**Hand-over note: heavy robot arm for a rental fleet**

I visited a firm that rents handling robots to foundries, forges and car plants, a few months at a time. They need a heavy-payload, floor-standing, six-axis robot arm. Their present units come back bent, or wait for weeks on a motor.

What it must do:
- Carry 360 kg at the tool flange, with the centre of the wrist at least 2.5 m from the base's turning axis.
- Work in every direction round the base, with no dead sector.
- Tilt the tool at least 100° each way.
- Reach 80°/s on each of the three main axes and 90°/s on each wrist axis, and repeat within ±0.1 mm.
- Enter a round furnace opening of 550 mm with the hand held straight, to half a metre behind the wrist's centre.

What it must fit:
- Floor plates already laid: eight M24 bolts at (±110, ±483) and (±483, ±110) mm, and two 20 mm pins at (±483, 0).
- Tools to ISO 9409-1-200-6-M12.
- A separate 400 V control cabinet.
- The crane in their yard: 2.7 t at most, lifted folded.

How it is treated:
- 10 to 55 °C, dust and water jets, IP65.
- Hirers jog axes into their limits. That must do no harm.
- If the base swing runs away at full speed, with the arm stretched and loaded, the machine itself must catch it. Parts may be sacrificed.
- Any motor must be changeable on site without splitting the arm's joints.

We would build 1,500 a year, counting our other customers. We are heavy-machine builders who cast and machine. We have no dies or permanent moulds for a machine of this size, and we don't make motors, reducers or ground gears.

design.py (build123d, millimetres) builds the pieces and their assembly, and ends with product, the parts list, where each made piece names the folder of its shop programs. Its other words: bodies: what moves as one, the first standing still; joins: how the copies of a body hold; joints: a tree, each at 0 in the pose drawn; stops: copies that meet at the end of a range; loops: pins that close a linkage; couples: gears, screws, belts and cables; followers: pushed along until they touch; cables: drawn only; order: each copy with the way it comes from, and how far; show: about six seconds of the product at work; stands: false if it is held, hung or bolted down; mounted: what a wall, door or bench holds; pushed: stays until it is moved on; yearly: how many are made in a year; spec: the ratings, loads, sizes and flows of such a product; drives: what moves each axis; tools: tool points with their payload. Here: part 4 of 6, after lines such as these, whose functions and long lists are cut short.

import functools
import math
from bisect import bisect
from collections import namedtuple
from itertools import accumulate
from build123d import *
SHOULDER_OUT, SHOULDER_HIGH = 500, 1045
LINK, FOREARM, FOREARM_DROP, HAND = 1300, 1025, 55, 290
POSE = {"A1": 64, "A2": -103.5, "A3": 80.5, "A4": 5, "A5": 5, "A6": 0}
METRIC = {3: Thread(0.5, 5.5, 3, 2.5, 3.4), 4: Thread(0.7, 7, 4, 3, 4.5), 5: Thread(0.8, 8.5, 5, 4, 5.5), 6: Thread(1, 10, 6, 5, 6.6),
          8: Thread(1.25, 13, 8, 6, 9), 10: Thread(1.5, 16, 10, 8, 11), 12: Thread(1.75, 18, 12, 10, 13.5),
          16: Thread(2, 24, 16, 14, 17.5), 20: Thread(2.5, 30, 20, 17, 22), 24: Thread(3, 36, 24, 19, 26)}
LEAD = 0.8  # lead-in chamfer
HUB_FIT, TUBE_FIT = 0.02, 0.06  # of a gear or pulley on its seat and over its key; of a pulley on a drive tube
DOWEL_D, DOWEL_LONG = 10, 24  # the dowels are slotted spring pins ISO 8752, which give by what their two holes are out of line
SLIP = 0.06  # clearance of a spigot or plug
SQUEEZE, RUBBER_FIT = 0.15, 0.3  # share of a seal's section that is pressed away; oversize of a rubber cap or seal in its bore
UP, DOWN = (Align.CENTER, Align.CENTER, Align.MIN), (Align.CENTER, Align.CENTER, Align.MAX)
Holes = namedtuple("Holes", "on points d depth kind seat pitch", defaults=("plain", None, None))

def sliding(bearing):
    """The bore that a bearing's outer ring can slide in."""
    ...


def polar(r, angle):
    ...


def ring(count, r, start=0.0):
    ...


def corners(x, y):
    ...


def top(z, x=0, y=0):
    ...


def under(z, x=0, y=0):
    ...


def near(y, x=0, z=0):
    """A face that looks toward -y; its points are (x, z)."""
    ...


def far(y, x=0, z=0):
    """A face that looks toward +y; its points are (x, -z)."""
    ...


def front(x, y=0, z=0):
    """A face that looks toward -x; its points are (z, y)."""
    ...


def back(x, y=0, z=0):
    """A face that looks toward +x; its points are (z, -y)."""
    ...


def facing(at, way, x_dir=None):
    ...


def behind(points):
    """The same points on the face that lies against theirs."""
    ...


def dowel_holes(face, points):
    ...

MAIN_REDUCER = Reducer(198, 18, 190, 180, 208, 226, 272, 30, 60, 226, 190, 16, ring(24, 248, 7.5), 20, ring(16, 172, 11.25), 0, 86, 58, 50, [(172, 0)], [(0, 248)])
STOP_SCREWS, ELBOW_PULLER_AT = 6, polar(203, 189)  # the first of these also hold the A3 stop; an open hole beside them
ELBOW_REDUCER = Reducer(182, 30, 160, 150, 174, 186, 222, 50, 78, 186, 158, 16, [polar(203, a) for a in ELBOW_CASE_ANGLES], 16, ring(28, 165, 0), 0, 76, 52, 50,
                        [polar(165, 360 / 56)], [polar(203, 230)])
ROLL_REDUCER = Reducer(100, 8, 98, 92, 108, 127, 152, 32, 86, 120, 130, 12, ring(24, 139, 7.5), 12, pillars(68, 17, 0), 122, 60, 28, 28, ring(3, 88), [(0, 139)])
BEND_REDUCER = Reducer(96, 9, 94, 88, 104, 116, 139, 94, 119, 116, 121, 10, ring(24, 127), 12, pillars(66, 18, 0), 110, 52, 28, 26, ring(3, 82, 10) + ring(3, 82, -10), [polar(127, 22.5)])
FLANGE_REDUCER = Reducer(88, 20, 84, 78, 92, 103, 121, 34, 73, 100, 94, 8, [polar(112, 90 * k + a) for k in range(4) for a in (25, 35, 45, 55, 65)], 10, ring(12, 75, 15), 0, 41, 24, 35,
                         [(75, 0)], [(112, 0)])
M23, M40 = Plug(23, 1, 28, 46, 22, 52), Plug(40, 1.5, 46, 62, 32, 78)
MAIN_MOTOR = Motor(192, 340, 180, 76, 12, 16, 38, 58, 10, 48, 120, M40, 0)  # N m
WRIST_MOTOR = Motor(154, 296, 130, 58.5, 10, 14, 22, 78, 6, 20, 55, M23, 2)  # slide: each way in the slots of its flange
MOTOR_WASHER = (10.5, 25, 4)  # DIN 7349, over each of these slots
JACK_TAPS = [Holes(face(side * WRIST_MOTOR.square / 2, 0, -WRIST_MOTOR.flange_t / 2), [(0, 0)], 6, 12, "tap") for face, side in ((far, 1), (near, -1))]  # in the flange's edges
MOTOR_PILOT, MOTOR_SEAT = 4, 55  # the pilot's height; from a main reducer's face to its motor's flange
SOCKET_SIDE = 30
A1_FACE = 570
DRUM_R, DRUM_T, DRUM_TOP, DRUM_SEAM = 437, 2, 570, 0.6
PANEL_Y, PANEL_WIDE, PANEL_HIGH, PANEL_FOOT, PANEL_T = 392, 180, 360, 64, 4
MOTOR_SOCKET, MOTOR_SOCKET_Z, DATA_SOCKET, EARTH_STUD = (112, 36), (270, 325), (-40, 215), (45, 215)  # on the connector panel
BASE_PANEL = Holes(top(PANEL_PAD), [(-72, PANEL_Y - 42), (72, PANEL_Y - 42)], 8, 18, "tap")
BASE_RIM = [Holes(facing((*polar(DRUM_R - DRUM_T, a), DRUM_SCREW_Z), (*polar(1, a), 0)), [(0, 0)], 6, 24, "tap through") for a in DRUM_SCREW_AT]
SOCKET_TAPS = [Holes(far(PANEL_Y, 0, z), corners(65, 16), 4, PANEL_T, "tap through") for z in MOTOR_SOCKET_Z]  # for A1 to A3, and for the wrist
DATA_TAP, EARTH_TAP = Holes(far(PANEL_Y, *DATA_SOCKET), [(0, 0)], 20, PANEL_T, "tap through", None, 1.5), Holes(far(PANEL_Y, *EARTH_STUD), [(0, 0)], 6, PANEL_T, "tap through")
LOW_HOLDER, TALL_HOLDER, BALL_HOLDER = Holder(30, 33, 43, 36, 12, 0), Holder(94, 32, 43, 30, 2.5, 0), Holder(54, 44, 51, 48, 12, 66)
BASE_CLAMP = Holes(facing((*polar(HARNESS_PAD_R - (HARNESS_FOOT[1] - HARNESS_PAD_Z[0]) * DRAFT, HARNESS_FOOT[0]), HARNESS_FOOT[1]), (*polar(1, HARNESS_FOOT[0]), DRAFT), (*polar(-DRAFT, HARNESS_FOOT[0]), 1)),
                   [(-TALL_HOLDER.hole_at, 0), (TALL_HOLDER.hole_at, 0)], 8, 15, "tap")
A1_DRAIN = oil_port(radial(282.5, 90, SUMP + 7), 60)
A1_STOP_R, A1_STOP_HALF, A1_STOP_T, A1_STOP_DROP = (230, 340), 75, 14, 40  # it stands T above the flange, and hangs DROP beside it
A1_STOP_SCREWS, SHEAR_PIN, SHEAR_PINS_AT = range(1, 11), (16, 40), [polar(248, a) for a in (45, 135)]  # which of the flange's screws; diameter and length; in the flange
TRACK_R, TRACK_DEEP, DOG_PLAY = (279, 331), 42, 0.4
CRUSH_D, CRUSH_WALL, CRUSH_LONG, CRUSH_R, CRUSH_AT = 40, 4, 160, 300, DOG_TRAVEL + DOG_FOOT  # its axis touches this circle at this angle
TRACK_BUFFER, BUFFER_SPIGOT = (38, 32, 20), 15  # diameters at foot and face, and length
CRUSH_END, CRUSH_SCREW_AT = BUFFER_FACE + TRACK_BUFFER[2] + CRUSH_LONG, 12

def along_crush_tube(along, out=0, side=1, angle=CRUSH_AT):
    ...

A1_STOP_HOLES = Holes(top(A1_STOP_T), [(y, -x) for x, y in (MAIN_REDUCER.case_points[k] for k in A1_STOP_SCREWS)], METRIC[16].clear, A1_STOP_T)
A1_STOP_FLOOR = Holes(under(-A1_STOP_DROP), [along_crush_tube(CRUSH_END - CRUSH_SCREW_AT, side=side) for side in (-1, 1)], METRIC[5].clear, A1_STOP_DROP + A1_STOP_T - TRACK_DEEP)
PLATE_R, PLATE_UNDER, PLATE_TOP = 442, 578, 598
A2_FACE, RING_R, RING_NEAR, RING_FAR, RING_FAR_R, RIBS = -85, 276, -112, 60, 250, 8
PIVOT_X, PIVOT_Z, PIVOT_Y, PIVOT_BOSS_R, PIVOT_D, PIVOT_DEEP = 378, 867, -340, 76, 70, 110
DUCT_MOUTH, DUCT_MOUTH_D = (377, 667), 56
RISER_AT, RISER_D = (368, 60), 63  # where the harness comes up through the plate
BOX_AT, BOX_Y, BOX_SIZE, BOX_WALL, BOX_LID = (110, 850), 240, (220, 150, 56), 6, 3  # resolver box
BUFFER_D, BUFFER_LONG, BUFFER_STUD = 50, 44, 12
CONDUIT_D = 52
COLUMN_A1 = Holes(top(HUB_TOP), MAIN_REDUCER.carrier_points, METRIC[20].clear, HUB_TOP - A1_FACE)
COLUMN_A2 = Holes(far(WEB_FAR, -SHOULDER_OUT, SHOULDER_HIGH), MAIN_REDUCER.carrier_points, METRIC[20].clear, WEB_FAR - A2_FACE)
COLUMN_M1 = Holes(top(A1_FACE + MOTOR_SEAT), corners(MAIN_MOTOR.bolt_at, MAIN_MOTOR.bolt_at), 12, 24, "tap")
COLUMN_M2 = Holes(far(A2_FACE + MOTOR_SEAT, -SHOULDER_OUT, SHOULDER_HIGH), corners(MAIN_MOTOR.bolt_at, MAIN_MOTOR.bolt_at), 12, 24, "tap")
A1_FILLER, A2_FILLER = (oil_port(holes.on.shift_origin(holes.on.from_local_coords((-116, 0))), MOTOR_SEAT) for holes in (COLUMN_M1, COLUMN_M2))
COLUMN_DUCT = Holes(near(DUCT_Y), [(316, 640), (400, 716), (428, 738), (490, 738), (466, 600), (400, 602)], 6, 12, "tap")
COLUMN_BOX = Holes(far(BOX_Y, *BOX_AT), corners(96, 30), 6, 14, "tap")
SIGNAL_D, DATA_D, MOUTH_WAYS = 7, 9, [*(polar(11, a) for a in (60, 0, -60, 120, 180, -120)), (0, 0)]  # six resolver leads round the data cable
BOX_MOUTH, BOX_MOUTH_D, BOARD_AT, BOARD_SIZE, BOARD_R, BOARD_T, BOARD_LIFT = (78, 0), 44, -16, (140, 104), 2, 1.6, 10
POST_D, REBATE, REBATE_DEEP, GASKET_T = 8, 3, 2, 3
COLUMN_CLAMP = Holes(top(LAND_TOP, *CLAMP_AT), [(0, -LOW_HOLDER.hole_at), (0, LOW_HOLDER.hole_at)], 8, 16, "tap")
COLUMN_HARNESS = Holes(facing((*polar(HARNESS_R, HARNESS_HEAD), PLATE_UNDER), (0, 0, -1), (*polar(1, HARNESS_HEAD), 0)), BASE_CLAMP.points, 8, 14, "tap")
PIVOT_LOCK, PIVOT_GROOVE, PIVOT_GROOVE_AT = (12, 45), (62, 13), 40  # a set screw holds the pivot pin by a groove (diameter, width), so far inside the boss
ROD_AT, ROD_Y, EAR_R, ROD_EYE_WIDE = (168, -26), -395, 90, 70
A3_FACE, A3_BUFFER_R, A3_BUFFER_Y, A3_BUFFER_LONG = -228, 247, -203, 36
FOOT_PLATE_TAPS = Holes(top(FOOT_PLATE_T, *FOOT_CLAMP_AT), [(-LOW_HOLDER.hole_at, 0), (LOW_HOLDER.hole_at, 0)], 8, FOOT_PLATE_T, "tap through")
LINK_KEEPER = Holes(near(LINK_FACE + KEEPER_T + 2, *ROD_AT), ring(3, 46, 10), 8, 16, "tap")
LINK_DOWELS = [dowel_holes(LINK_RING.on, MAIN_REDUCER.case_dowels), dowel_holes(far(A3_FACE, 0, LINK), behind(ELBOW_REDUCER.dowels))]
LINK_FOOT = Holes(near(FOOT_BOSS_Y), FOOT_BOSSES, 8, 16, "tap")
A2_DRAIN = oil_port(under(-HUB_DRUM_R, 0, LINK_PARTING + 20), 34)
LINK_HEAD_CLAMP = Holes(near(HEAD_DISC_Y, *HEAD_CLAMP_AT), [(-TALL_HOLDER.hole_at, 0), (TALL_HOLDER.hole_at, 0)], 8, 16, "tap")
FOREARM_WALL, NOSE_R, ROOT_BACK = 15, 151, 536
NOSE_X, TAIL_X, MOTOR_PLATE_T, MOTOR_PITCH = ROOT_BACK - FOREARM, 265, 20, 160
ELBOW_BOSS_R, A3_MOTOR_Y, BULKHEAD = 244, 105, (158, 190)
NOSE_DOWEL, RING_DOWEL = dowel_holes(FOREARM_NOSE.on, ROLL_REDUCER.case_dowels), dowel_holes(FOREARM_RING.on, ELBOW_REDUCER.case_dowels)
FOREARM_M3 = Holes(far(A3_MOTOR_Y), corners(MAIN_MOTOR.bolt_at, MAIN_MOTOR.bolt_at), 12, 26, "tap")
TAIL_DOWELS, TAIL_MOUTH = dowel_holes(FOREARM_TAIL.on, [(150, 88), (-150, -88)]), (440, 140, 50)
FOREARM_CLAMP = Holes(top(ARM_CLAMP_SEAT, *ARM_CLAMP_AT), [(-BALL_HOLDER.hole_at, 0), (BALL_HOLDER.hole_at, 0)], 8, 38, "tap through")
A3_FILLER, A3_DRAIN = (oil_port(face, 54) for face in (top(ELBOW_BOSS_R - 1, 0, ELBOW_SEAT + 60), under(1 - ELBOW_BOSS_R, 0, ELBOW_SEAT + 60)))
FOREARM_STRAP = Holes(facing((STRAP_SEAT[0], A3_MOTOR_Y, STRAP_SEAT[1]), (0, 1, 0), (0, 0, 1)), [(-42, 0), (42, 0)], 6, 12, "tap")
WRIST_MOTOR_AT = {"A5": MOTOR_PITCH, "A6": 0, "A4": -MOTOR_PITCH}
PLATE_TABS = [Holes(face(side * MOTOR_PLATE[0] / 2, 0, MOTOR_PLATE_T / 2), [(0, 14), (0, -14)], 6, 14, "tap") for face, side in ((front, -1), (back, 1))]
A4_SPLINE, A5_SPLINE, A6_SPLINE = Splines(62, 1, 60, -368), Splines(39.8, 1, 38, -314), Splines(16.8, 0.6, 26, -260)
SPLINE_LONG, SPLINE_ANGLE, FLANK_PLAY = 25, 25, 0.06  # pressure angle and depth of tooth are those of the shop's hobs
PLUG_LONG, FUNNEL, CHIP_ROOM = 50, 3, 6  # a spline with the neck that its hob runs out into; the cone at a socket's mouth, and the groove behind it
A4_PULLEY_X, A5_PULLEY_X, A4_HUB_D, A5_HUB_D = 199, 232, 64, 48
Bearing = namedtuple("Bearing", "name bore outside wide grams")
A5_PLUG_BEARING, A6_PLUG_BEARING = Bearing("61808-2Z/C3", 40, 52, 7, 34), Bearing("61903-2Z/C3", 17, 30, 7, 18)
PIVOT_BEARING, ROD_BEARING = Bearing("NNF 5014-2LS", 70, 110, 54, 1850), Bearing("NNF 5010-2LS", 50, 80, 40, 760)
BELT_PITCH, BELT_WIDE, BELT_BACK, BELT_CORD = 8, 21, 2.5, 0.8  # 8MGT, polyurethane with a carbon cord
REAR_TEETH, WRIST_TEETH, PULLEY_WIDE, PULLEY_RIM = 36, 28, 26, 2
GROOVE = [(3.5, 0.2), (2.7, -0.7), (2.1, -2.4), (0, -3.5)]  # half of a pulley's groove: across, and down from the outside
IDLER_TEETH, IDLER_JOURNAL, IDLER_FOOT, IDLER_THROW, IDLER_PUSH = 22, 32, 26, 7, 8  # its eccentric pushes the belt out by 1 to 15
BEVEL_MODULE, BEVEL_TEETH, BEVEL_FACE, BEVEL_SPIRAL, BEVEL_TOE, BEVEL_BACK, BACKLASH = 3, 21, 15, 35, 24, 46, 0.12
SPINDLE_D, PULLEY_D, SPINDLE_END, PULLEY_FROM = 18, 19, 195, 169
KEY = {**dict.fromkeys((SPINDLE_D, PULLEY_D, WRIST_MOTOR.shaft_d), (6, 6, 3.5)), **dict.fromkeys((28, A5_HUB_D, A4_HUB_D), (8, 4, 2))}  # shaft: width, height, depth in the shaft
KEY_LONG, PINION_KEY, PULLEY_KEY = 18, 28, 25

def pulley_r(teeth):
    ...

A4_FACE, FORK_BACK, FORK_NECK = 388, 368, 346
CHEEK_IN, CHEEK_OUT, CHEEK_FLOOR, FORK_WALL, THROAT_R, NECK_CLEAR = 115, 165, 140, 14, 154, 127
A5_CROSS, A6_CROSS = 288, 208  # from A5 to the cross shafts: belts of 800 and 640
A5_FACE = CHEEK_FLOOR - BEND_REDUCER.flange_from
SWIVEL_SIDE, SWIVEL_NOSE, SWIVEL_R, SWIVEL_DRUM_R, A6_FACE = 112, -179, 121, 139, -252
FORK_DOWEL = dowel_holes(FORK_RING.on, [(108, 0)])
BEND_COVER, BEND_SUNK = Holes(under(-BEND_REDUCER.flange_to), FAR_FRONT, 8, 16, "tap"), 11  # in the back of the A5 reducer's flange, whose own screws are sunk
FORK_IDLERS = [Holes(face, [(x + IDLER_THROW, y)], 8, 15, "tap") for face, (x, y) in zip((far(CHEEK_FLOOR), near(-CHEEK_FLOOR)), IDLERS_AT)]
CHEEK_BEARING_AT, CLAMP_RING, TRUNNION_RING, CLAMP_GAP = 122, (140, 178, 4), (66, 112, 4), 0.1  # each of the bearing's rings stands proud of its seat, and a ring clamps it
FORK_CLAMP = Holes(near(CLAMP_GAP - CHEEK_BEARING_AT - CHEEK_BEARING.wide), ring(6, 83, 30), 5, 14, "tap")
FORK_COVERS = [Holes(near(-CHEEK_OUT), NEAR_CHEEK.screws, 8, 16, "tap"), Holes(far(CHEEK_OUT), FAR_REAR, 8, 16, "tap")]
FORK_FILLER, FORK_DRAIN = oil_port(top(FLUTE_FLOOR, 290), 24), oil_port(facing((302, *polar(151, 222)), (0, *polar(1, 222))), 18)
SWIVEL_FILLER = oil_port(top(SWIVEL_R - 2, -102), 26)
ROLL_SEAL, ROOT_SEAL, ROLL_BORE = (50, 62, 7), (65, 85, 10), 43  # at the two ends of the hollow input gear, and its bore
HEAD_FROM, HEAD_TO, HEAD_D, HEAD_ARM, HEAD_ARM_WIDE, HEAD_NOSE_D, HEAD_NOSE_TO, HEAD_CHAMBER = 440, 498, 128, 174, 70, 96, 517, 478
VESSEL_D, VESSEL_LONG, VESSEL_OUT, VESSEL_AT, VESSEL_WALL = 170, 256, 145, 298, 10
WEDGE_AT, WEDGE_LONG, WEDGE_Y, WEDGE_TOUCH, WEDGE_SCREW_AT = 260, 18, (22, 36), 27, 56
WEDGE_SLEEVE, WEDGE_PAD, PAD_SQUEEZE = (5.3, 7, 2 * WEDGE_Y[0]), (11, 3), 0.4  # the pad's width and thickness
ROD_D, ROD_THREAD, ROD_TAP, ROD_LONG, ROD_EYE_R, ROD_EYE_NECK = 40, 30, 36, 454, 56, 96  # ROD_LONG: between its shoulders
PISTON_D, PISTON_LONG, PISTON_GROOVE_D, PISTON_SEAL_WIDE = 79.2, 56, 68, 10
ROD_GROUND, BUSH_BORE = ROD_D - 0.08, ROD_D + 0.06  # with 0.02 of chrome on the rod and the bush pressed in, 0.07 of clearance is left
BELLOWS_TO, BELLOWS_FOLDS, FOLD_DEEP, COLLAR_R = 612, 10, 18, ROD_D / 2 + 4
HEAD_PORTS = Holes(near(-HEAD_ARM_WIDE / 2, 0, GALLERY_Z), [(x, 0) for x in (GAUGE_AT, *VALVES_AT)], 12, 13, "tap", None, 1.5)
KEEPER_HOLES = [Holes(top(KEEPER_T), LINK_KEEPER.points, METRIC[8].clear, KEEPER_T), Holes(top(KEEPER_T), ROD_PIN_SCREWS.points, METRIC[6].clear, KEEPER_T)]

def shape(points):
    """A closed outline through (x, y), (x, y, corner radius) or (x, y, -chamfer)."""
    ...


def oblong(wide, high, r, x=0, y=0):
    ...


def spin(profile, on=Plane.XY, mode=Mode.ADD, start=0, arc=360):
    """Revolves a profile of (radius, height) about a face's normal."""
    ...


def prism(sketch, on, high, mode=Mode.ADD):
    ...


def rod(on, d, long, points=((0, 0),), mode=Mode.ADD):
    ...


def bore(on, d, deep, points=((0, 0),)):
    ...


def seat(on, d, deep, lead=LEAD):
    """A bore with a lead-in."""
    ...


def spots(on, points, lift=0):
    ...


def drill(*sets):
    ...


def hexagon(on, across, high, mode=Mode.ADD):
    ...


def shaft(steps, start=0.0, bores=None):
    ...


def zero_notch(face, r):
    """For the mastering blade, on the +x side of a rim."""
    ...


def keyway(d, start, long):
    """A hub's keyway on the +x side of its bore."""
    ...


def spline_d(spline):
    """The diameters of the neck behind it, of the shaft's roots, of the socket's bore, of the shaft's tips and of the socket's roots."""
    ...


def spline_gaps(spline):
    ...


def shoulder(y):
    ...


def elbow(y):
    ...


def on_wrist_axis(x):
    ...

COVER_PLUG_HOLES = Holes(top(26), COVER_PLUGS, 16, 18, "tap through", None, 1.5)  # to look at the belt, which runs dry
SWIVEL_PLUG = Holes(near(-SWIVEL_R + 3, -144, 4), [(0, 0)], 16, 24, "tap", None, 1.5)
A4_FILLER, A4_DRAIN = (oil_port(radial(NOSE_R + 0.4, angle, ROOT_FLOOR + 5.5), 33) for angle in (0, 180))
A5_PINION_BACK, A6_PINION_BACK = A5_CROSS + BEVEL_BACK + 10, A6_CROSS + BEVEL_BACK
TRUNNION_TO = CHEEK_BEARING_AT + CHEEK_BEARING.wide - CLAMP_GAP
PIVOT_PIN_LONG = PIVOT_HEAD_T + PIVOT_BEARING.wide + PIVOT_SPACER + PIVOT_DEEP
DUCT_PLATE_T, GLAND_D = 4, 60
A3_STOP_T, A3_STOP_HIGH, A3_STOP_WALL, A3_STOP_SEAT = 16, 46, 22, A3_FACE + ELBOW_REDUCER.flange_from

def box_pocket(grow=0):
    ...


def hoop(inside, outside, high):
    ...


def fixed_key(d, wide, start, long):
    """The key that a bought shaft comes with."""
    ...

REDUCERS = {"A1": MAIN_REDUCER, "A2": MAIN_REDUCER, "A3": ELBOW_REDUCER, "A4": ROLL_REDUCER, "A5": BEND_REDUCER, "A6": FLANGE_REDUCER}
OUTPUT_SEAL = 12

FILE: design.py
def main_bearing(r):
    return Bearing("main bearing", 2 * r.race_in, 2 * r.race_out, round(0.13 * r.length), 0)


def main_bearings_at(r):
    return -r.first_bearing - main_bearing(r).wide, 10 - r.length


def disc_room(r):
    return 10 - r.length + main_bearing(r).wide, main_bearings_at(r)[0]


def gear_pocket(r):
    return round(0.16 * r.length)


def cranks(r):
    return ring(3, r.crank_at, 60)


def pillar(r, k, grow=0):
    out, half = 0.88 * r.race_in + grow, 31 + grow
    inner = max(0.4 * r.race_in, r.crank_at - r.gear_r + 14) - grow
    return shape([polar(inner, 120 * k - half), polar(out + 2, 120 * k - half), polar(out + 4, 120 * k - half / 3), polar(out + 4, 120 * k + half / 3), polar(out + 2, 120 * k + half), polar(inner, 120 * k + half)])


def case_dowel(r):
    """In the face of the flange that lies on the link."""
    if r is BEND_REDUCER:
        return dowel_holes(top(-r.flange_from), r.case_dowels)
    holes = dowel_holes(under(-r.flange_to), behind(r.case_dowels))
    return holes._replace(depth=r.flange_to - r.flange_from) if r is ELBOW_REDUCER else holes


def reducer_case(r):
    low, high = disc_room(r)
    with BuildPart() as part:
        spin([(r.race_out, -r.hub_t - 2), (r.nose_r - 1, -r.hub_t - 2), (r.nose_r, -r.hub_t - 3), (r.nose_r, -r.flange_from), (r.flange_r - 1.5, -r.flange_from), (r.flange_r, -r.flange_from - 1.5),
              (r.flange_r, 1.5 - r.flange_to), (r.flange_r - 1.5, -r.flange_to), (r.body_r, -r.flange_to), (r.body_r, 1 - r.length), (r.body_r - 1, -r.length),
              (r.race_out, -r.length), (r.race_out, low), (r.race_out - 4, low), (r.race_out - 4, high), (r.race_out, high)])
        bore(top(-r.flange_from), METRIC[r.case_m].clear, r.flange_to - r.flange_from, r.case_points)
        drill(case_dowel(r))
        if r is MAIN_REDUCER:
            bore(top(-r.flange_from), SHEAR_PIN[0], SHEAR_PIN[1] - A1_STOP_T, SHEAR_PINS_AT)
        if r is ELBOW_REDUCER:
            bore(top(-r.flange_from), DOWEL_D, r.flange_to - r.flange_from, [ELBOW_PULLER_AT])
        if r is BEND_REDUCER:
            rod(top(-r.flange_to), METRIC[r.case_m].head_d + 1.5, BEND_SUNK, r.case_points, Mode.SUBTRACT)
            drill(BEND_COVER)
        if r in (ROLL_REDUCER, FLANGE_REDUCER):
            zero_notch(top(-r.hub_t - 2), r.nose_r)
    return part.part


def carrier_holes(r):
    if r.through:
        return Holes(top(0), r.carrier_points, METRIC[r.carrier_m].clear, r.through)
    return Holes(top(0), r.carrier_points, r.carrier_m, r.hub_t if r.hub_r - r.core_r > 10 else 1.8 * r.carrier_m + 2, "tap through")


def reducer_carrier(r):
    low, high = disc_room(r)
    with BuildPart() as part:
        spin([(0, 0), (r.hub_r - 1, 0), (r.hub_r, -1), (r.hub_r, -r.hub_t), (r.core_r, -r.hub_t), (r.core_r, -r.first_bearing), (r.race_in, -r.first_bearing), (r.race_in, high), (0, high)])
        for k in range(3):
            prism(pillar(r, k), top(low), high - low)
        rod(top(8 - r.length), 2 * r.race_in, low - 8 + r.length)
        bore(top(0), 2 * r.gear_r + 2, gear_pocket(r), cranks(r))
        bore(top(0), 0.6 * r.gear_r, r.length, cranks(r))
        bore(top(0), 2 * (r.crank_at - r.gear_r) + 0.1, r.length)
        drill(carrier_holes(r), dowel_holes(top(0), r.dowels))
        if r is BEND_REDUCER:
            rod(under(-r.through), METRIC[r.carrier_m].head_d + 2, r.length - r.through, behind(r.carrier_points), Mode.SUBTRACT)
    return part.part


def cycloid_disc(r):
    """Round, without its lobes."""
    low, high = disc_room(r)
    with BuildPart() as part:
        rod(Plane.XY, 2 * r.race_out - 9, (high - low) / 2 - 1)
        for k in range(3):
            prism(pillar(r, k, 2), Plane.XY, r.length, Mode.SUBTRACT)
        rod(Plane.XY, 0.8 * r.gear_r, r.length, cranks(r), Mode.SUBTRACT)
        rod(Plane.XY, 2 * (r.crank_at - r.gear_r) + 10, r.length, mode=Mode.SUBTRACT)
    return part.part


def crank(r):
    """Spur gear, drawn at its pitch circle, on a shaft whose two eccentrics are drawn centred."""
    low, high = disc_room(r)
    with BuildPart() as part:
        shaft([(0.6 * r.gear_r, low + 0.5), (0.8 * r.gear_r, high - 0.5), (0.6 * r.gear_r, 2 - gear_pocket(r)), (2 * r.gear_r - 0.3, -4), (0.8 * r.gear_r, -2)], 9 - r.length)
    return part.part


A4_PLUG_END = A4_FACE - FOREARM - A4_SPLINE.end


def input_gear(r):
    d, foot = 2 * (r.crank_at - r.gear_r), 2 - gear_pocket(r)
    low, high = disc_room(r)
    with BuildPart() as part:
        if r is not FLANGE_REDUCER:
            rod(top(low + 0.05), d + 6, high - low - 0.1)  # thrust collar
        if r is MAIN_REDUCER:
            shaft([(36, foot), (d, MOTOR_SEAT - 10)], low + 1)
            socket = top(MOTOR_SEAT - 10)
        if r is ELBOW_REDUCER:
            socket = under(A3_FACE - A3_MOTOR_Y + 10)
            shaft([(55, socket.origin.Z + 58), (32, -r.length - 22), (55, -r.length - 2), (36, foot), (d, -4)], socket.origin.Z)
        if r in (MAIN_REDUCER, ELBOW_REDUCER):
            bore(socket, MAIN_MOTOR.shaft_d + SLIP / 2, 50)
            with Locations(socket):
                Box(MAIN_MOTOR.shaft_d / 2 + 3, MAIN_MOTOR.key_w, 50, align=(Align.MIN, Align.CENTER, Align.MAX), mode=Mode.SUBTRACT)
        if r is ROLL_REDUCER:
            neck, root, inside, tip, outside = spline_d(A4_SPLINE)
            shaft([(tip, A4_PLUG_END + SPLINE_LONG), (neck, A4_PLUG_END + PLUG_LONG), (ROOT_SEAL[0], -r.length), (d, -4), (ROLL_SEAL[0], 14)], A4_PLUG_END)
            prism(spline_gaps(A4_SPLINE), top(A4_PLUG_END), SPLINE_LONG, Mode.SUBTRACT)
            bore(top(14), ROLL_BORE, 14 - A4_PLUG_END)
            bore(under(A4_PLUG_END), sliding(A5_PLUG_BEARING), A5_PLUG_BEARING.wide)
        if r is BEND_REDUCER:
            shaft([(PULLEY_D + HUB_FIT, A5_FACE - PULLEY_FROM), (d, -3)], A5_FACE - SPINDLE_END)
            fixed_key(PULLEY_D, KEY[PULLEY_D][0], A5_FACE - SPINDLE_END, PULLEY_KEY)
        if r is FLANGE_REDUCER:
            shaft([(d, -3)], PULLEY_FROM + A6_FACE)
            seat(under(PULLEY_FROM + A6_FACE), PULLEY_D, PULLEY_WIDE + 2, LEAD / 2)
            keyway(PULLEY_D, PULLEY_FROM + A6_FACE, PULLEY_WIDE + 2)
    return part.part


# ---- Servomotors: housing, stator, rotor, two bearings, holding brake, resolver

Inside = namedtuple("Inside", "bore stator brake resolver")  # the bore, and where each part begins


def motor_inside(m):
    return Inside(0.82 * m.square, -0.62 * m.length, -0.8 * m.length, -0.96 * m.length)


def motor_journal(m):
    return m.shaft_d + 8


def motor_notch(m):
    """Where the flutes over the flange's screws begin."""
    return m.bolt_at - (MOTOR_WASHER[1] / 2 + m.slide + 0.5 if m.slide else METRIC[m.bolt_m].head_d / 2 + 3)


def motor_section(m, inset=0):
    half, notch = m.square / 2 - inset, motor_notch(m) - inset
    quarter = [(half, notch - 9), (half - 9, notch), (notch, notch, 12), (notch, half - 9), (notch - 9, half)]
    turn = lambda p, k: (*tuple(Vector(p[:2]).rotate(Axis.Z, 90 * k))[:2], *p[2:])
    return shape([turn(p, k) for k in range(4) for p in quarter])


def plug_of(m, side):
    return m.power_plug if side > 0 else M23


def socket_at(m, side):
    """The mouth of the power (1) or resolver (-1) socket."""
    plug = plug_of(m, side)
    return Vector(m.square / 2 + plug.out, side * SOCKET_SIDE, 30 + plug.socket_long - m.length)


def motor_housing(m):
    bore_d, stator, brake, resolver = motor_inside(m)
    with BuildPart() as part:
        prism(oblong(m.square, m.square, 14), under(0), m.flange_t)
        joints = (m.flange_t - 2, 0.64 * m.length, 0.87 * m.length, m.length - 6)
        for start, end in zip(joints, joints[1:]):
            prism(motor_section(m), under(-start - 2), end - start - 2)
            prism(motor_section(m, 2 if end < joints[-1] else 5), under(-end), 2 if end < joints[-1] else 6)
        rod(under(-m.length), 0.5 * m.square, 2)
        rod(under(-m.length), 0.22 * m.square, 12)
        rod(Plane.XY, m.pilot_d, MOTOR_PILOT)
        bore(under(-m.length), 7, 4, [p for a, b in ((m.square / 2 - 14, m.bolt_at - 28), (m.bolt_at - 28, m.square / 2 - 14)) for p in corners(a, b)])
        cap_screws = [p for a, b in ((m.square / 2 - 5, motor_notch(m) - 6), (motor_notch(m) - 6, m.square / 2 - 5)) for p in corners(a, b)]
        rod(top(4 - joints[2]), 13, 16, cap_screws, Mode.SUBTRACT)
        rod(top(4 - joints[2]), METRIC[3].head_d, METRIC[3].head_h, cap_screws)
        for side in (1, -1):
            mouth, plug = socket_at(m, side), plug_of(m, side)
            with Locations((m.square / 2 - 3, mouth.Y, mouth.Z - plug.socket_long + 4)):
                Box(plug.out + 3, plug.socket_d - 2, plug.socket_d, align=(Align.MIN, Align.CENTER, Align.MIN))
            rod(under(mouth.Z, mouth.X, mouth.Y), plug.socket_d, plug.socket_long)
            rod(top(mouth.Z, mouth.X, mouth.Y), plug.thread, 9)
        with BuildSketch() as bolt_holes:
            with Locations(*corners(m.bolt_at, m.bolt_at)):
                SlotCenterToCenter(2 * m.slide, METRIC[m.bolt_m].clear, rotation=90) if m.slide else Circle(METRIC[m.bolt_m].clear / 2)
        extrude(bolt_holes.sketch, -m.flange_t, mode=Mode.SUBTRACT)
        if m.slide:
            drill(*JACK_TAPS)
        journal, bearing = motor_journal(m) / 2 + 0.05, motor_journal(m) / 2 + 15
        spin([(0, MOTOR_PILOT), (journal, MOTOR_PILOT), (journal, -8), (bearing, -8), (bearing, -24), (bore_d / 2, -24), (bore_d / 2, stator), (bearing, stator), (bearing, stator - 16),
              (0.4 * bore_d, stator - 16), (0.4 * bore_d, resolver), (0, resolver)], mode=Mode.SUBTRACT)
    return part.part


def motor_rotor(m):
    bore_d, stator, brake, resolver = motor_inside(m)
    with BuildPart() as part:
        shaft([(20, brake - 4), (motor_journal(m), stator + 24), (0.58 * bore_d, -48), (motor_journal(m), 0), (m.shaft_d, m.shaft_long)], resolver + 3)
        fixed_key(m.shaft_d, m.key_w, 12, m.shaft_long - 18)
    return part.part


def motor_stator(m):
    """Lamination stack with its winding heads."""
    bore_d, stator, brake, resolver = motor_inside(m)
    r, gap = bore_d / 2, 0.29 * bore_d + 0.8
    with BuildPart() as part:
        spin([(gap, -48), (gap + 4, -48), (gap + 4, -28, 7), (r - 6, -28, 7), (r - 6, -48), (r, -48), (r, stator + 24), (r - 6, stator + 24), (r - 6, stator + 4, 7), (gap + 4, stator + 4, 7), (gap + 4, stator + 24), (gap, stator + 24)])
    return part.part


def motor_bearing(m):
    return hoop(motor_journal(m) + 0.06, motor_journal(m) + 30, 16)


def motor_brake(m):
    bore_d, stator, brake, resolver = motor_inside(m)
    return hoop(motor_journal(m) + 0.2, 0.8 * bore_d, stator - 18 - brake)


def motor_resolver(m):
    return hoop(20.6, 0.8 * motor_inside(m)[0], 16)


def motor_plug(plug):
    """With its union nut; z = 0 is the socket's shoulder."""
    with BuildPart() as part:
        shaft([(plug.thread + 4, 18), (plug.thread + 1, plug.long - 12), (plug.thread - 4, plug.long)])
        rod(Plane.XY, plug.thread, 11, mode=Mode.SUBTRACT)
    return part.part


# ---- Pulleys, belts and mitre gears

def toothed_wheel(teeth, d):
    """An 8MGT pulley with one rim, at z = 0."""
    r, (mouth, shoulder, flank, floor) = pulley_r(teeth), GROOVE
    left, right = ([(r + down, side * across) for across, down in (mouth, shoulder, flank)] for side in (1, -1))
    with BuildSketch(top(PULLEY_RIM)) as groove:
        with BuildLine():
            ThreePointArc(left[2], (r + floor[1], 0), right[2])
            Polyline(*left[::-1], *right)
        make_face()
    with BuildPart() as gap:
        extrude(groove.sketch, PULLEY_WIDE)
    with BuildPart() as part:
        shaft([(2 * r + 7, PULLEY_RIM), (2 * r, PULLEY_WIDE)], 0, [(d, PULLEY_WIDE)])
        with PolarLocations(0, teeth):
            add(gap.part, mode=Mode.SUBTRACT)
    return part.part


def pulley(teeth, d, tight=0):
    with BuildPart() as part:
        add(toothed_wheel(teeth, d - tight))
        keyway(d, 0, PULLEY_WIDE)
    return part.part


def round_wheels(wheels, grow):
    """The outline that is drawn tight round wheels (centre, radius), taken anticlockwise."""
    pairs = list(zip(wheels, [*wheels[1:], wheels[0]]))
    normals = [math.degrees(math.atan2(b.Y - a.Y, b.X - a.X) - math.acos((ra - rb) / (b - a).length)) for (a, ra), (b, rb) in pairs]
    with BuildSketch() as sketch:
        with BuildLine():
            for k, ((a, ra), (b, rb)) in enumerate(pairs):
                wrap = (normals[k] - normals[k - 1]) % 360
                ThreePointArc(*(a + Vector(polar(ra + grow, normals[k] - wrap * share)) for share in (1, 0.5, 0)))
                Line(a + Vector(polar(ra + grow, normals[k])), b + Vector(polar(rb + grow, normals[k])))
        make_face()
    return sketch.sketch


@functools.cache
def belt(teeth, centres, idler=None):
    """On pulleys at x = 0 and x = centres; only its back, without the teeth."""
    wheels = [(Vector(x, 0), pulley_r(teeth)) for x in (0, centres)] + ([(Vector(idler), pulley_r(IDLER_TEETH))] if idler else [])
    with BuildPart() as part:
        prism(round_wheels(wheels, BELT_BACK), Plane.XY, BELT_WIDE)
        prism(round_wheels(wheels, 0.02), Plane.XY, BELT_WIDE, Mode.SUBTRACT)
    return part.part


IDLER_FROM, IDLER_SUNK = PULLEY_FROM - CHEEK_FLOOR, 8


@functools.cache
def idler_eccentric():
    """Stands on z = 0, about its screw; a pin spanner turns it."""
    high = IDLER_FROM + PULLEY_WIDE
    with BuildPart() as part:
        rod(Plane.XY, IDLER_FOOT, IDLER_FROM - 1)
        rod(top(IDLER_FROM - 3, -IDLER_THROW), IDLER_JOURNAL, PULLEY_WIDE + 3)
        drill(Holes(top(high), [(0, 0)], METRIC[8].clear, high, "plain", (14, IDLER_SUNK)))
        bore(top(high), 5, 6, [(-2 * IDLER_THROW - 2, 0)])
    return part.part


def idler_wheel():
    """Its rim lies on the belt's outer edge, and those of the pulleys on the inner one."""
    return toothed_wheel(IDLER_TEETH, IDLER_JOURNAL + SLIP)


def tooth_gap(z, hand):
    """A mitre gear's gap where it passes height z; hand: 1 right, -1 left. Its flanks are spherical involutes."""
    cone, spiral = BEVEL_MODULE * BEVEL_TEETH / math.sqrt(2), math.radians(BEVEL_SPIRAL)
    base = math.asin(math.cos(math.atan(math.tan(math.radians(20)) / math.cos(spiral))) / math.sqrt(2))
    involute = lambda a: math.acos(math.cos(a) / math.cos(base)) / math.sin(base) - math.acos(math.tan(base) / math.tan(a))
    half = lambda a: (math.pi + BACKLASH / BEVEL_MODULE) / (2 * BEVEL_TEETH) + involute(a) - involute(math.pi / 4)
    twist = lambda a: hand * math.sqrt(2) * math.tan(spiral) * math.log(z / math.cos(a) / cone)
    cones = [math.pi / 4 + out * BEVEL_MODULE / cone for out in (-0.95, -0.6, 0, 0.5, 0.95)]
    flanks = [[polar(z * math.tan(a), math.degrees(twist(a) + side * half(a))) for a in cones] for side in (1, -1)]
    with BuildSketch(top(z)) as sketch:
        with BuildLine():
            for flank in flanks:
                Spline(*flank)
            for k in (0, -1):
                Line(flanks[0][k], flanks[1][k])
        make_face()
    return sketch.sketch


MITRE_HUB_R, PINION_LONG = 20, A5_PINION_BACK - A5_CROSS


@functools.cache
def mitre_gear(d, long, hand):
    """Apex at the origin, hub toward +z."""
    pitch, step = BEVEL_MODULE * BEVEL_TEETH / 2, BEVEL_MODULE / 2
    toe = 1 - BEVEL_FACE / (pitch * math.sqrt(2))
    with BuildPart() as gap:
        loft([tooth_gap(z, hand) for z in range(18, 37, 3)])
    with BuildPart() as part:
        spin([(0, BEVEL_TOE), (toe * 2 * pitch - BEVEL_TOE, BEVEL_TOE), (toe * (pitch + step), toe * (pitch - step)), (pitch + step, pitch - step), (pitch - 4, pitch + 4), (MITRE_HUB_R, pitch + 4), (MITRE_HUB_R, long), (0, long)])
        with PolarLocations(0, BEVEL_TEETH):
            add(gap.part, mode=Mode.SUBTRACT)
        seat(top(long), d, long - BEVEL_TOE, LEAD / 2)
        keyway(d, BEVEL_TOE, long)
    return part.part


# ---- Hydraulics

def accumulator():
    """z = 0 is the face that bears on the manifold."""
    r, start = VESSEL_D / 2, VESSEL_AT + VESSEL_LONG / 2 - HEAD_FROM
    end, wall = start - VESSEL_LONG, VESSEL_WALL
    with BuildPart() as part:
        spin([(4, 14), (11, 14), (11, 0), (19, 0), (19, start), (r, start, 64), (r, start - 150), (r + 1, start - 151), (r + 1, start - 156), (r, start - 157), (r, end, 72), (11, end), (11, end - 9), (0, end - 9),
              (0, end + wall), (r - wall, end + wall, 72 - wall), (r - wall, start - wall, 64 - wall), (4, start - wall)])
        hexagon(under(0), 41, -start - 1)
        bore(top(0), 8, 30)
    return part.part


def wedge_pad():
    with BuildPart() as part:
        Box(WEDGE_LONG, *WEDGE_PAD, align=UP)
    return part.part


def o_ring(inside, cord):
    with BuildPart() as part:
        Torus((inside + cord) / 2, cord / 2)
    return part.part


@functools.cache
def fitting(across, body_d, long):
    """A valve, vent or nipple with an M12 x 1.5 stud below z = 0."""
    with BuildPart() as part:
        hexagon(Plane.XY, across, 9)
        shaft([(12, 0), (0.6 * body_d, long - 0.45 * long), (body_d, long)], -10)
    return part.part


def cone_nipple():
    """DIN 71412 M6"""
    with BuildPart() as part:
        hexagon(Plane.XY, 7, 3)
        shaft([(6, 0), (4.5, 6), (6.5, 9)], -5.5)
    return part.part


@functools.cache
def gauge_cartridge():
    """With its cap on."""
    with BuildPart() as part:
        shaft([(6, 0), (8, 7), (10, 13)], -6)
        hexagon(Plane.XY, 9, 4)
    return part.part


def screw_plug(d):
    """DIN 908"""
    with BuildPart() as part:
        shaft([(d, 0), (d + 5, 3)], -0.75 * d)
        hexagon(top(3), d / 2, -7, Mode.SUBTRACT)
    return part.part


@functools.cache
def taper_plug():
    """DIN 906 M12 x 1.5; it sits 2 below z = 0, and is drawn without its taper."""
    with BuildPart() as part:
        shaft([(12, -2)], -12)
        hexagon(top(-2), 6, -5, Mode.SUBTRACT)
    return part.part


GAUGE_D, GAUGE_FROM, GAUGE_TO = 63, 13, 39


def gauge_case():
    with BuildPart() as part:
        hexagon(Plane.XY, 17, 12)
        shaft([(12, GAUGE_FROM), (GAUGE_D - 3, GAUGE_TO - 8), (GAUGE_D, GAUGE_TO)], -10)
        bore(top(GAUGE_TO), GAUGE_D - 7, 4)
    return part.part


def gauge_dial():
    with BuildPart() as part:
        rod(Plane.XY, GAUGE_D - 7, 2)
        with Locations(top(2)):
            with PolarLocations(GAUGE_D / 2 - 8, 11, -135, 270, endpoint=True):
                Box(6, 1, 1, mode=Mode.SUBTRACT)
            Box(34, 2, 1.5, rotation=(0, 0, 20))
    return part.part


def bellows():
    """It is clipped to the head and to the rod, and is drawn at one length."""
    step = (BELLOWS_TO - 14 - HEAD_NOSE_TO) / (2 * BELLOWS_FOLDS)
    folds = [(69 - 1.2 * k - FOLD_DEEP * (1 - k % 2), HEAD_NOSE_TO + 3 + k * step) for k in range(2 * BELLOWS_FOLDS)]
    outer = [(HEAD_NOSE_D / 2 + 3, HEAD_TO), *folds, (COLLAR_R, BELLOWS_TO - 11), (COLLAR_R, BELLOWS_TO)]
    inner = [(HEAD_NOSE_D / 2 - RUBBER_FIT, HEAD_TO), (HEAD_NOSE_D / 2 - RUBBER_FIT, HEAD_NOSE_TO + 1), *((r - 5, z) for r, z in folds[:-1]), (folds[-1][0] - 7, folds[-1][1] - 1),
             (ROD_GROUND / 2, BELLOWS_TO - 12.5), (ROD_GROUND / 2, BELLOWS_TO)]
    with BuildPart() as part:
        spin([*outer, *inner[::-1]])
    return part.part


def hose_clip(r):
    with BuildPart() as part:
        add(hoop(2 * r, 2 * r + 2, 9))
        rod(facing((-r / 4, -r - 5, 4.5), (1, 0, 0)), 9, r / 2)
    return part.part


# ---- Buffers and cable hardware

@functools.cache
def buffer(d, long, stud=BUFFER_STUD, stud_long=16):
    """Polyurethane, with its stud below z = 0."""
    with BuildPart() as part:
        spin([(0, -stud_long), (stud / 2, -stud_long), (stud / 2, 0), (d / 2, 0), (d / 2, long, 4), (0, long)])
    return part.part


HOLDER_FOOT, HOLDER_SEAM, LATCH_FROM, CUFF_D = 8, 0.8, 8, 64  # hinge and latch leave the way to the foot's screws free
HOLDER_RIB, CONDUIT_PITCH = (49, 1.5), 5  # bore and width of the ribs that lie in the conduit's grooves
POWER_D, WRIST_BUNDLE_D = {"Main": 18, "Wrist": 11}, 25
STAR_T, STAR_R = 12, 16
STAR_WAYS = {("A3", 1): (0, 0), ("A3", -1): (0, STAR_R), **{(axis, side): polar(STAR_R, 90 - side * (k + 1) * 360 / 7) for k, axis in enumerate(WRIST_MOTOR_AT) for side in (1, -1)}}


def lead_d(axis, side):
    """Of a motor's power (1) or resolver (-1) lead."""
    return SIGNAL_D if side < 0 else POWER_D["Wrist" if axis in WRIST_MOTOR_AT else "Main"]


@functools.cache
def conduit_holder(h):
    """Stands on z = 0; the conduit runs along y. Its cap swings open to take the conduit, and is shut on it, so that three ribs hold it by its grooves.
    Body, cap and their pins or screws are drawn as one."""
    centre, half, r, (rib_d, rib) = far(0, 0, h.high), h.wide / 2, CONDUIT_D / 2, HOLDER_RIB
    ribs = [p for y in (-CONDUIT_PITCH, 0, CONDUIT_PITCH) for p in ((r, y - rib / 2), (rib_d / 2, y - rib / 2), (rib_d / 2, y + rib / 2), (r, y + rib / 2))]
    ears, edge = corners(h.ring_r + h.ear / 2 - 1.5, (LATCH_FROM + half - 1) / 2), (h.ring_r - r) / 3
    with BuildPart() as part:
        spin([(0, -half), (h.ring_r, -half, edge), (h.ring_r, half, edge), (0, half)], centre)
        prism(oblong(2 * h.ring_r - 10, h.wide - 6, 3), Plane.XY, h.high)
        split(bisect_by=top(HOLDER_FOOT))
        prism(oblong(2 * h.hole_at + 18, h.wide, 5), Plane.XY, HOLDER_FOOT)
        if h.cuff:
            spin([(0, 0), (CUFF_D / 2, 0), (CUFF_D / 2, h.cuff, 2), (0, h.cuff)], centre)
        spin([(0, -half), (r + 3, -half), (r, -9), *ribs, *([(r, h.cuff), (0, h.cuff)] if h.cuff else [(r, 9), (r + 3, half), (0, half)])], centre, Mode.SUBTRACT)
        with Locations((0, 0, h.high)):
            Box(2 * h.ring_r + 2, 2 * (half + h.cuff) + 2, HOLDER_SEAM, mode=Mode.SUBTRACT)
        for x, y in ears:
            prism(oblong(h.ear + 3, half - 1 - LATCH_FROM, 1, x, y), top(h.high - 6), 12)
            if h is not TALL_HOLDER:
                prism(oblong(20, 4, 1, math.copysign(h.ring_r - 2, x), math.copysign(half - 4, y)), Plane.XY, h.high - 1)
        if h.cuff:
            rod(top(h.high + 6), METRIC[5].head_d, METRIC[5].head_h, [(x + math.copysign(2, x), y) for x, y in ears])
        bore(top(HOLDER_FOOT), METRIC[8].clear, HOLDER_FOOT, [(-h.hole_at, 0), (h.hole_at, 0)])
    return part.part


def cable_star():
    """Slit rubber insert in the ball holder's cuff, which grips each of the eight leads where they leave the conduit."""
    with BuildPart() as part:
        shaft([(CONDUIT_D + 2 * RUBBER_FIT, STAR_T)])
        for lead, at in STAR_WAYS.items():
            bore(top(STAR_T), lead_d(*lead), STAR_T, behind([at]))
    return part.part


def lead_grommet():
    """Slit rubber insert in the resolver box's floor, which grips its seven leads."""
    with BuildPart() as part:
        shaft([(BOX_MOUTH_D + 2 * RUBBER_FIT, BOX_WALL), (BOX_MOUTH_D + 4, BOX_WALL + 3)])
        bore(top(BOX_WALL + 3), SIGNAL_D, BOX_WALL + 3, MOUTH_WAYS[:-1])
        bore(top(BOX_WALL + 3), DATA_D, BOX_WALL + 3)
    return part.part


def lid_gasket():
    with BuildPart() as part:
        prism(box_pocket(REBATE - 0.1), Plane.XY, GASKET_T)
        prism(box_pocket(0.1), Plane.XY, GASKET_T, Mode.SUBTRACT)
    return part.part


def conduit_gland():
    """Rubber sleeve in the duct plate, which grips the conduit; z = 0 is the plate's outer face."""
    with BuildPart() as part:
        shaft([(GLAND_D + 2 * RUBBER_FIT, 0), (GLAND_D + 12, 5), (GLAND_D + 4, 22)], -DUCT_PLATE_T, [(CONDUIT_D - 1, 22)])
    return part.part


def riser_grommet():
    """Rubber sleeve in the column's plate."""
    with BuildPart() as part:
        shaft([(RISER_D + 2 * RUBBER_FIT, 0), (RISER_D + 10, 5)], PLATE_UNDER - PLATE_TOP, [(CONDUIT_D - 1, 5)])
    return part.part


def track_buffer():
    """Polyurethane, with its spigot below z = 0 pressed into a crush tube."""
    (foot, face, long), spigot = TRACK_BUFFER, (CRUSH_D + RUBBER_FIT) / 2 - CRUSH_WALL
    with BuildPart() as part:
        spin([(0, -BUFFER_SPIGOT), (spigot, -BUFFER_SPIGOT, -1), (spigot, 0), (foot / 2, 0), (face / 2, long, 2), (0, long)])
    return part.part


def conduit_tie():
    """Drawn tight into a groove of the conduit."""
    return hoop(CONDUIT_D - 1, CONDUIT_D + 2, 2.5)


@functools.cache
def motor_socket():
    with BuildPart() as part:
        prism(oblong(142, 44, 4), Plane.XY, 4)
        prism(oblong(120, 43, 5), Plane.XY, 29)
        prism(oblong(108, 32, 3), top(12), 20, Mode.SUBTRACT)
        prism(oblong(MOTOR_SOCKET[0] - 1, MOTOR_SOCKET[1] - 1, 4), under(0), 62)
        with Locations(top(12)), GridLocations(16, 14, 6, 2):
            Cylinder(2, 12, align=UP)
        bore(top(4), METRIC[4].clear, 4, SOCKET_TAPS[0].points)
    return part.part


def data_socket():
    with BuildPart() as part:
        shaft([(20, 0), (28, 4), (23, 20)], -26)
        bore(top(20), 17, 12)
    return part.part


def drum_trim():
    """Edge protector on the drum's rim. Its thin lip closes the gap to the column's plate, and bends aside where that casting strays."""
    pinch = 0.5
    lip = [(DRUM_R + 2, DRUM_TOP + 1), (DRUM_R + 4, PLATE_UNDER - 1), (DRUM_R + 3, PLATE_UNDER - 1), (DRUM_R + 1, DRUM_TOP + 2)]
    with BuildPart() as part:
        spin([(DRUM_R - pinch, DRUM_TOP - 8), (DRUM_R + 2, DRUM_TOP - 8), *lip, (DRUM_R - DRUM_T - 2, DRUM_TOP + 2, 1.5), (DRUM_R - DRUM_T - 2, DRUM_TOP - 8),
              (DRUM_R - DRUM_T + pinch, DRUM_TOP - 8), (DRUM_R - DRUM_T, DRUM_TOP), (DRUM_R, DRUM_TOP)])
    return part.part


def sealing_cap(d, high):
    with BuildPart() as part:
        shaft([(d + RUBBER_FIT, 0)], -high)
        bore(under(-high), d - 8, high - 3)
        spin([(d / 2 - 3, 0), (d / 2 - 1.5, 0), (d / 2 - 1.5, -1), (d / 2 - 3, -1)], mode=Mode.SUBTRACT)
    return part.part


# ================================================================ Where the pieces stand

def on(frame, face):
    return frame * face.location


def lifted(frames, *heights):
    return [at * Pos(0, 0, z) for at in frames for z in heights]


def at_holes(frame, holes, lift=0):
    return [frame * at for at in spots(holes.on, holes.points, lift)]


FLIP = Rot(180, 0, 0)
BASE = Rot(0, 0, POSE["A1"] - 90)
COLUMN = Location()
ARM = Pos(-SHOULDER_OUT, 0, SHOULDER_HIGH) * Rot(0, -90 - POSE["A2"], 0)
FORE = ARM * Pos(0, 0, LINK) * Rot(0, 90 - POSE["A3"], 0)
WRIST = FORE * Pos(-FOREARM, 0, -FOREARM_DROP)
FORK = WRIST * Rot(-POSE["A4"], 0, 0)
SWIVEL = FORK * Rot(0, -POSE["A5"], 0)
FLANGE = SWIVEL * Rot(-POSE["A6"], 0, 0)

CASE = {"A1": on(BASE, top(A1_FACE)), "A2": on(ARM, far(A2_FACE)), "A3": on(FORE, near(A3_FACE)),
        "A4": on(WRIST, front(A4_FACE)), "A5": on(FORK, near(A5_FACE)), "A6": on(SWIVEL, front(A6_FACE))}
CARRIER = {"A1": on(COLUMN, top(A1_FACE)), "A2": on(COLUMN, shoulder(A2_FACE)), "A3": on(ARM, elbow(A3_FACE)),
           "A4": on(FORK, front(A4_FACE)), "A5": on(SWIVEL, near(A5_FACE)), "A6": on(FLANGE, front(A6_FACE))}
INPUT = {**CASE, "A1": CARRIER["A1"], "A2": CARRIER["A2"]}
# kind of reducer: the axes that have it
REDUCER_KINDS = {"Main": ("A1", "A2"), "Elbow": ("A3",), "Roll": ("A4",), "Bend": ("A5",), "Flange": ("A6",)}


def cases(kind):
    return [CASE[axis] for axis in REDUCER_KINDS[kind]]


def carriers(kind):
    return [CARRIER[axis] for axis in REDUCER_KINDS[kind]]


def inputs(kind):
    return [INPUT[axis] for axis in REDUCER_KINDS[kind]]


def reducer_of(kind):
    return REDUCERS[REDUCER_KINDS[kind][0]]


def disc_places(kind):
    low, high = disc_room(reducer_of(kind))
    return lifted(carriers(kind), low + 0.5, (low + high) / 2 + 0.5)


def crank_places(kind):
    return [at * Pos(x, y) for at in carriers(kind) for x, y in cranks(reducer_of(kind))]


def race_places(frames, kind):
    return lifted(frames(kind), *main_bearings_at(reducer_of(kind)))


def seal_places(kind):
    return lifted(cases(kind), -reducer_of(kind).hub_t - 2 - OUTPUT_SEAL)

WRIST_MOTOR_X = TAIL_X + MOTOR_PLATE_T
ROTOR = {"A1": on(COLUMN, COLUMN_M1.on) * FLIP, "A2": on(COLUMN, COLUMN_M2.on) * FLIP, "A3": on(FORE, FOREARM_M3.on) * FLIP,
         **{axis: on(FORE, front(WRIST_MOTOR_X, 0, at - FOREARM_DROP)) for axis, at in sorted(WRIST_MOTOR_AT.items())}}
MOTOR = {axis: at * Rot(0, 0, 90 * (axis in WRIST_MOTOR_AT)) for axis, at in ROTOR.items()}
ROTOR["A6"] = on(FORK, front(WRIST_MOTOR_X + FOREARM))
MOTOR_KINDS = {"Main": (MAIN_MOTOR, ("A1", "A2", "A3")), "Wrist": (WRIST_MOTOR, ("A4", "A5", "A6"))}
MAIN_MOTORS, WRIST_MOTORS = ([MOTOR[axis] for axis in axes] for m, axes in MOTOR_KINDS.values())
PLUG = {(axis, side): MOTOR[axis] * Pos(socket_at(m, side)) for m, axes in MOTOR_KINDS.values() for axis in axes for side in (1, -1)}
POWER_PLUGS = [(axis, 1) for axis in MOTOR_KINDS["Main"][1]]
SMALL_PLUGS = [socket for socket in PLUG if socket not in POWER_PLUGS]

# The wrist's drive lines: z is x of the forearm for the tubes, x of the wrist for the shafts
A4_LINE, TUBE_LINE, SHAFT_LINE = on(WRIST, back(FOREARM)), on(FORK, back(FOREARM)), on(FORK, back(0))
MOTOR_PLATE_AT, ROLL_FLANGE_AT, ROOT_AT, TOOL_AT = on(FORE, on_wrist_axis(TAIL_X)), on(FORK, back(FORK_BACK)), on(WRIST, front(ROOT_BACK)), on(FLANGE, front(-HAND))
# A5 cross shaft, A6 cross shaft, A6 shaft in the swivel housing, A6 shaft on the A5 axis
SLEEVES = [on(FORK, far(0, A5_CROSS)), on(FORK, near(0, A6_CROSS)), on(SWIVEL, front(0)), on(SWIVEL, near(0))]
SPINDLES = [at * Rot(0, 0, quarters * 90 / BEVEL_TEETH) for at, quarters in zip(SLEEVES, (1, -1, 0, -1))]
WRIST_PULLEYS = [*lifted(SPINDLES[:2], PULLEY_FROM), on(FORK, far(PULLEY_FROM)), SPINDLES[3] * Pos(0, 0, PULLEY_FROM)]
MOTOR_PULLEYS = [ROTOR[axis] * Pos(0, 0, WRIST_MOTOR_X - x - PULLEY_WIDE) for axis, x in (("A4", A4_PULLEY_X), ("A5", A5_PULLEY_X))]
BELT_SET = (PULLEY_WIDE - BELT_WIDE) / 2
REAR_BELTS = [A4_LINE * Pos(0, 0, A4_PULLEY_X + BELT_SET) * Rot(0, 0, 180), A4_LINE * Pos(0, 0, A5_PULLEY_X + BELT_SET)]
NEAR_COVER_AT, FAR_COVER_AT = (on(FORK, holes.on) for holes in FORK_COVERS)
PINION_AT, GEARS = SHAFT_LINE * Pos(0, 0, A5_CROSS), [*SPINDLES, SHAFT_LINE * Pos(0, 0, A6_CROSS)]
ECCENTRICS = [at for holes in FORK_IDLERS for at in at_holes(FORK, holes)]
IDLERS = [at * Pos(-IDLER_THROW, 0, IDLER_FROM + PULLEY_WIDE) * FLIP for at in ECCENTRICS]
TRUNNION_RING_AT = SLEEVES[3] * Pos(0, 0, TRUNNION_TO + CLAMP_GAP)
SEALED_SLEEVES = [SLEEVES[0], SLEEVES[1], SLEEVES[3]]
CLAMP_RING_AT, TABS = on(FORK, FORK_CLAMP.on.offset(CLAMP_GAP)), [on(MOTOR_PLATE_AT, holes.on) for holes in PLATE_TABS]
BASE_STOP_AT = BASE * Pos(0, 0, A1_FACE - MAIN_REDUCER.flange_from) * Rot(0, 0, 90)
TRACK_FLOOR = BASE_STOP_AT * Pos(0, 0, A1_STOP_T - TRACK_DEEP)
CRUSH_TUBES = [on(TRACK_FLOOR, facing((*along_crush_tube(CRUSH_END, side=side), CRUSH_D / 2), (*polar(1, side * (CRUSH_AT - 90)), 0), (0, 0, -1))) for side in (1, -1)]


def dowels(frame, holes):
    return at_holes(frame, holes, -DOWEL_LONG / 2)


# Every joint face from the base to the tool is clocked by a pin, which the joint's screws draw into its second hole
DOWELS = {**{f"{axis} carrier": dowels(CARRIER[axis], dowel_holes(top(0), r.dowels)) for axis, r in REDUCERS.items()},
          **{f"{axis} case": dowels(CASE[axis], case_dowel(r)) for axis, r in REDUCERS.items()},
          "A3 carrier": dowels(ARM, LINK_DOWELS[1]), "nose": dowels(FORE, NOSE_DOWEL), "tail": dowels(FORE, TAIL_DOWELS), "fork": dowels(FORK, FORK_DOWEL)}
# These are pressed into a casting, and the others into their reducers; the A3 carrier's rim overhangs its seal, and takes no pressing
PINNED_CASTINGS = {"A3 carrier": "Link arm", "nose": "Forearm", "tail": "Forearm", "fork": "Wrist fork"}

PIVOT, ROD_PIN_AT = Vector(PIVOT_X, ROD_Y, PIVOT_Z), (ARM * Pos(ROD_AT[0], ROD_Y, ROD_AT[1])).position
BALANCE_LONG = (ROD_PIN_AT - PIVOT).length
CYLINDER = Plane(PIVOT, Vector(0, -1, 0).cross(PIVOT - ROD_PIN_AT), ROD_PIN_AT - PIVOT).location
ROD_EYE_AT = CYLINDER * Pos(0, 0, BALANCE_LONG)
PISTON_ROD = ROD_EYE_AT * Pos(0, 0, -ROD_EYE_NECK - ROD_LONG)
PISTON_AT = PISTON_ROD * Pos(0, 0, -PISTON_LONG)
VESSELS = [CYLINDER * Rot(0, 0, turn) * Pos(VESSEL_OUT, 0, HEAD_FROM) for turn in (0, 180)]
WEDGES = [CYLINDER * Pos(0, 0, WEDGE_AT) * Rot(0, 0, turn) * side for turn in (0, 180) for side in (Location(), FLIP)]
WEDGE_SCREWS, WEDGE_NUTS = ([on(CYLINDER, face(y, x, WEDGE_AT)) for x in (WEDGE_SCREW_AT, -WEDGE_SCREW_AT)] for face, y in ((near, -WEDGE_Y[1]), (far, WEDGE_Y[1])))
GAUGE, *VALVES = at_holes(CYLINDER, HEAD_PORTS)
PIVOT_PIN_AT = on(COLUMN, near(PIVOT_Y + PIVOT_DEEP - PIVOT_PIN_LONG, PIVOT_X, PIVOT_Z))
PIVOT_BEARING_AT, ROD_BEARING_AT = on(CYLINDER, far(-PIVOT_BEARING.wide / 2)), on(ROD_EYE_AT, far(-ROD_BEARING.wide / 2))
KEEPER_AT, STOP_AT, BRACKET_AT = on(ARM, LINK_KEEPER.on), on(FORE, near(A3_STOP_SEAT)), on(ARM, LINK_FOOT.on)

BOX, DUCT_PLATE_AT, STRAP_AT = on(COLUMN, COLUMN_BOX.on), on(COLUMN, COLUMN_DUCT.on), on(FORE, FOREARM_STRAP.on)
GLAND_AT = DUCT_PLATE_AT * Pos(*DUCT_MOUTH, DUCT_PLATE_T)
HOLDERS = [on(COLUMN, COLUMN_CLAMP.on) * Rot(0, 0, 90), on(BRACKET_AT, FOOT_PLATE_TAPS.on), on(ARM, LINK_HEAD_CLAMP.on), on(FORE, FOREARM_CLAMP.on)]
TALL_HOLDERS = [HOLDERS[2], on(BASE, BASE_CLAMP.on), on(COLUMN, COLUMN_HARNESS.on)]
STAR_AT = on(HOLDERS[3], far(BALL_HOLDER.cuff - STAR_T, 0, BALL_HOLDER.high))
RISER = on(COLUMN, under(PLATE_UNDER, *RISER_AT))
LOCK_SCREW_AT = on(COLUMN, back(PIVOT_X + PIVOT_GROOVE[0] / 2 + PIVOT_LOCK[1], PIVOT_Y + PIVOT_GROOVE_AT, PIVOT_Z))
SCREW_PLUGS = [*at_holes(NEAR_COVER_AT, COVER_PLUG_HOLES), *at_holes(SWIVEL, SWIVEL_PLUG)]
OIL_PLUGS = [on(frame, port[0].on) for frame, port in ((BASE, A1_DRAIN), (COLUMN, A1_FILLER), (COLUMN, A2_FILLER), (ARM, A2_DRAIN), (FORE, A3_FILLER), (FORE, A3_DRAIN), (ROOT_AT, A4_FILLER), (ROOT_AT, A4_DRAIN),
                                                               (FORK, FORK_FILLER), (FORK, FORK_DRAIN), (SWIVEL, SWIVEL_FILLER))]
WASHER = (25, 56, 6)  # under the M24 floor bolts
M8_WASHER = (8.4, 16, 1.6)  # ISO 7089
KEEPER_WASHERS = at_holes(KEEPER_AT, KEEPER_HOLES[0])


def from_behind(frame, r):
    """Seats of the bolts that pass through a carrier."""
    return [frame * Pos(x, y, -r.through) * FLIP for x, y in r.carrier_points]


def on_flange(axis):
    r = REDUCERS[axis]
    return [CASE[axis] * Pos(x, y, -r.flange_from) for x, y in r.case_points]


Screws = namedtuple("Screws", "body seats d long finish standard", defaults=("blackened steel", "ISO4762"))
ORANGE, BLACK, ZINC = "#f9661a paint", "#1a1a1c paint", "zinc steel"
MAIN_FLANGE, WRIST_FLANGE = MAIN_MOTOR.flange_t, WRIST_MOTOR.flange_t
# Every thread is set with locking fluid, and every joint face with liquid sealant; neither is drawn
SCREWS = {
    "Panel screw": Screws("base", at_holes(BASE, BASE_PANEL, PANEL_T), 8, 16),
    "Socket screw": Screws("base", [at for holes in SOCKET_TAPS for at in at_holes(BASE, holes, 4)], 4, 8, ZINC),
    "Earth screw": Screws("base", at_holes(BASE, EARTH_TAP), 6, 10, ZINC),
    "Drum screw": Screws("base", [at for holes in BASE_RIM for at in at_holes(BASE, holes, DRUM_T)], 6, 30, ZINC, "ISO7380"),  # they end inside the trough liner's sheet, clear of the harness
    "A1 case screw": Screws("base", [at for k, at in enumerate(on_flange("A1")) if k not in A1_STOP_SCREWS], 16, 60),
    "Base stop screw": Screws("base", at_holes(BASE_STOP_AT, A1_STOP_HOLES), 16, 70),
    "Crush tube screw": Screws("base", at_holes(BASE_STOP_AT, A1_STOP_FLOOR), 5, 16, ZINC),
    "Base holder screw": Screws("base", at_holes(BASE, BASE_CLAMP, HOLDER_FOOT), 8, 20),
    "Harness holder screw": Screws("column", at_holes(COLUMN, COLUMN_HARNESS, HOLDER_FOOT), 8, 20),
    "A1 carrier screw": Screws("column", at_holes(COLUMN, COLUMN_A1), 20, 70),
    "A1 motor screw": Screws("column", at_holes(COLUMN, COLUMN_M1, MAIN_FLANGE), 12, 35),
    "A2 carrier screw": Screws("column", at_holes(COLUMN, COLUMN_A2), 20, 70, ORANGE),
    "A2 motor screw": Screws("column", at_holes(COLUMN, COLUMN_M2, MAIN_FLANGE), 12, 35),
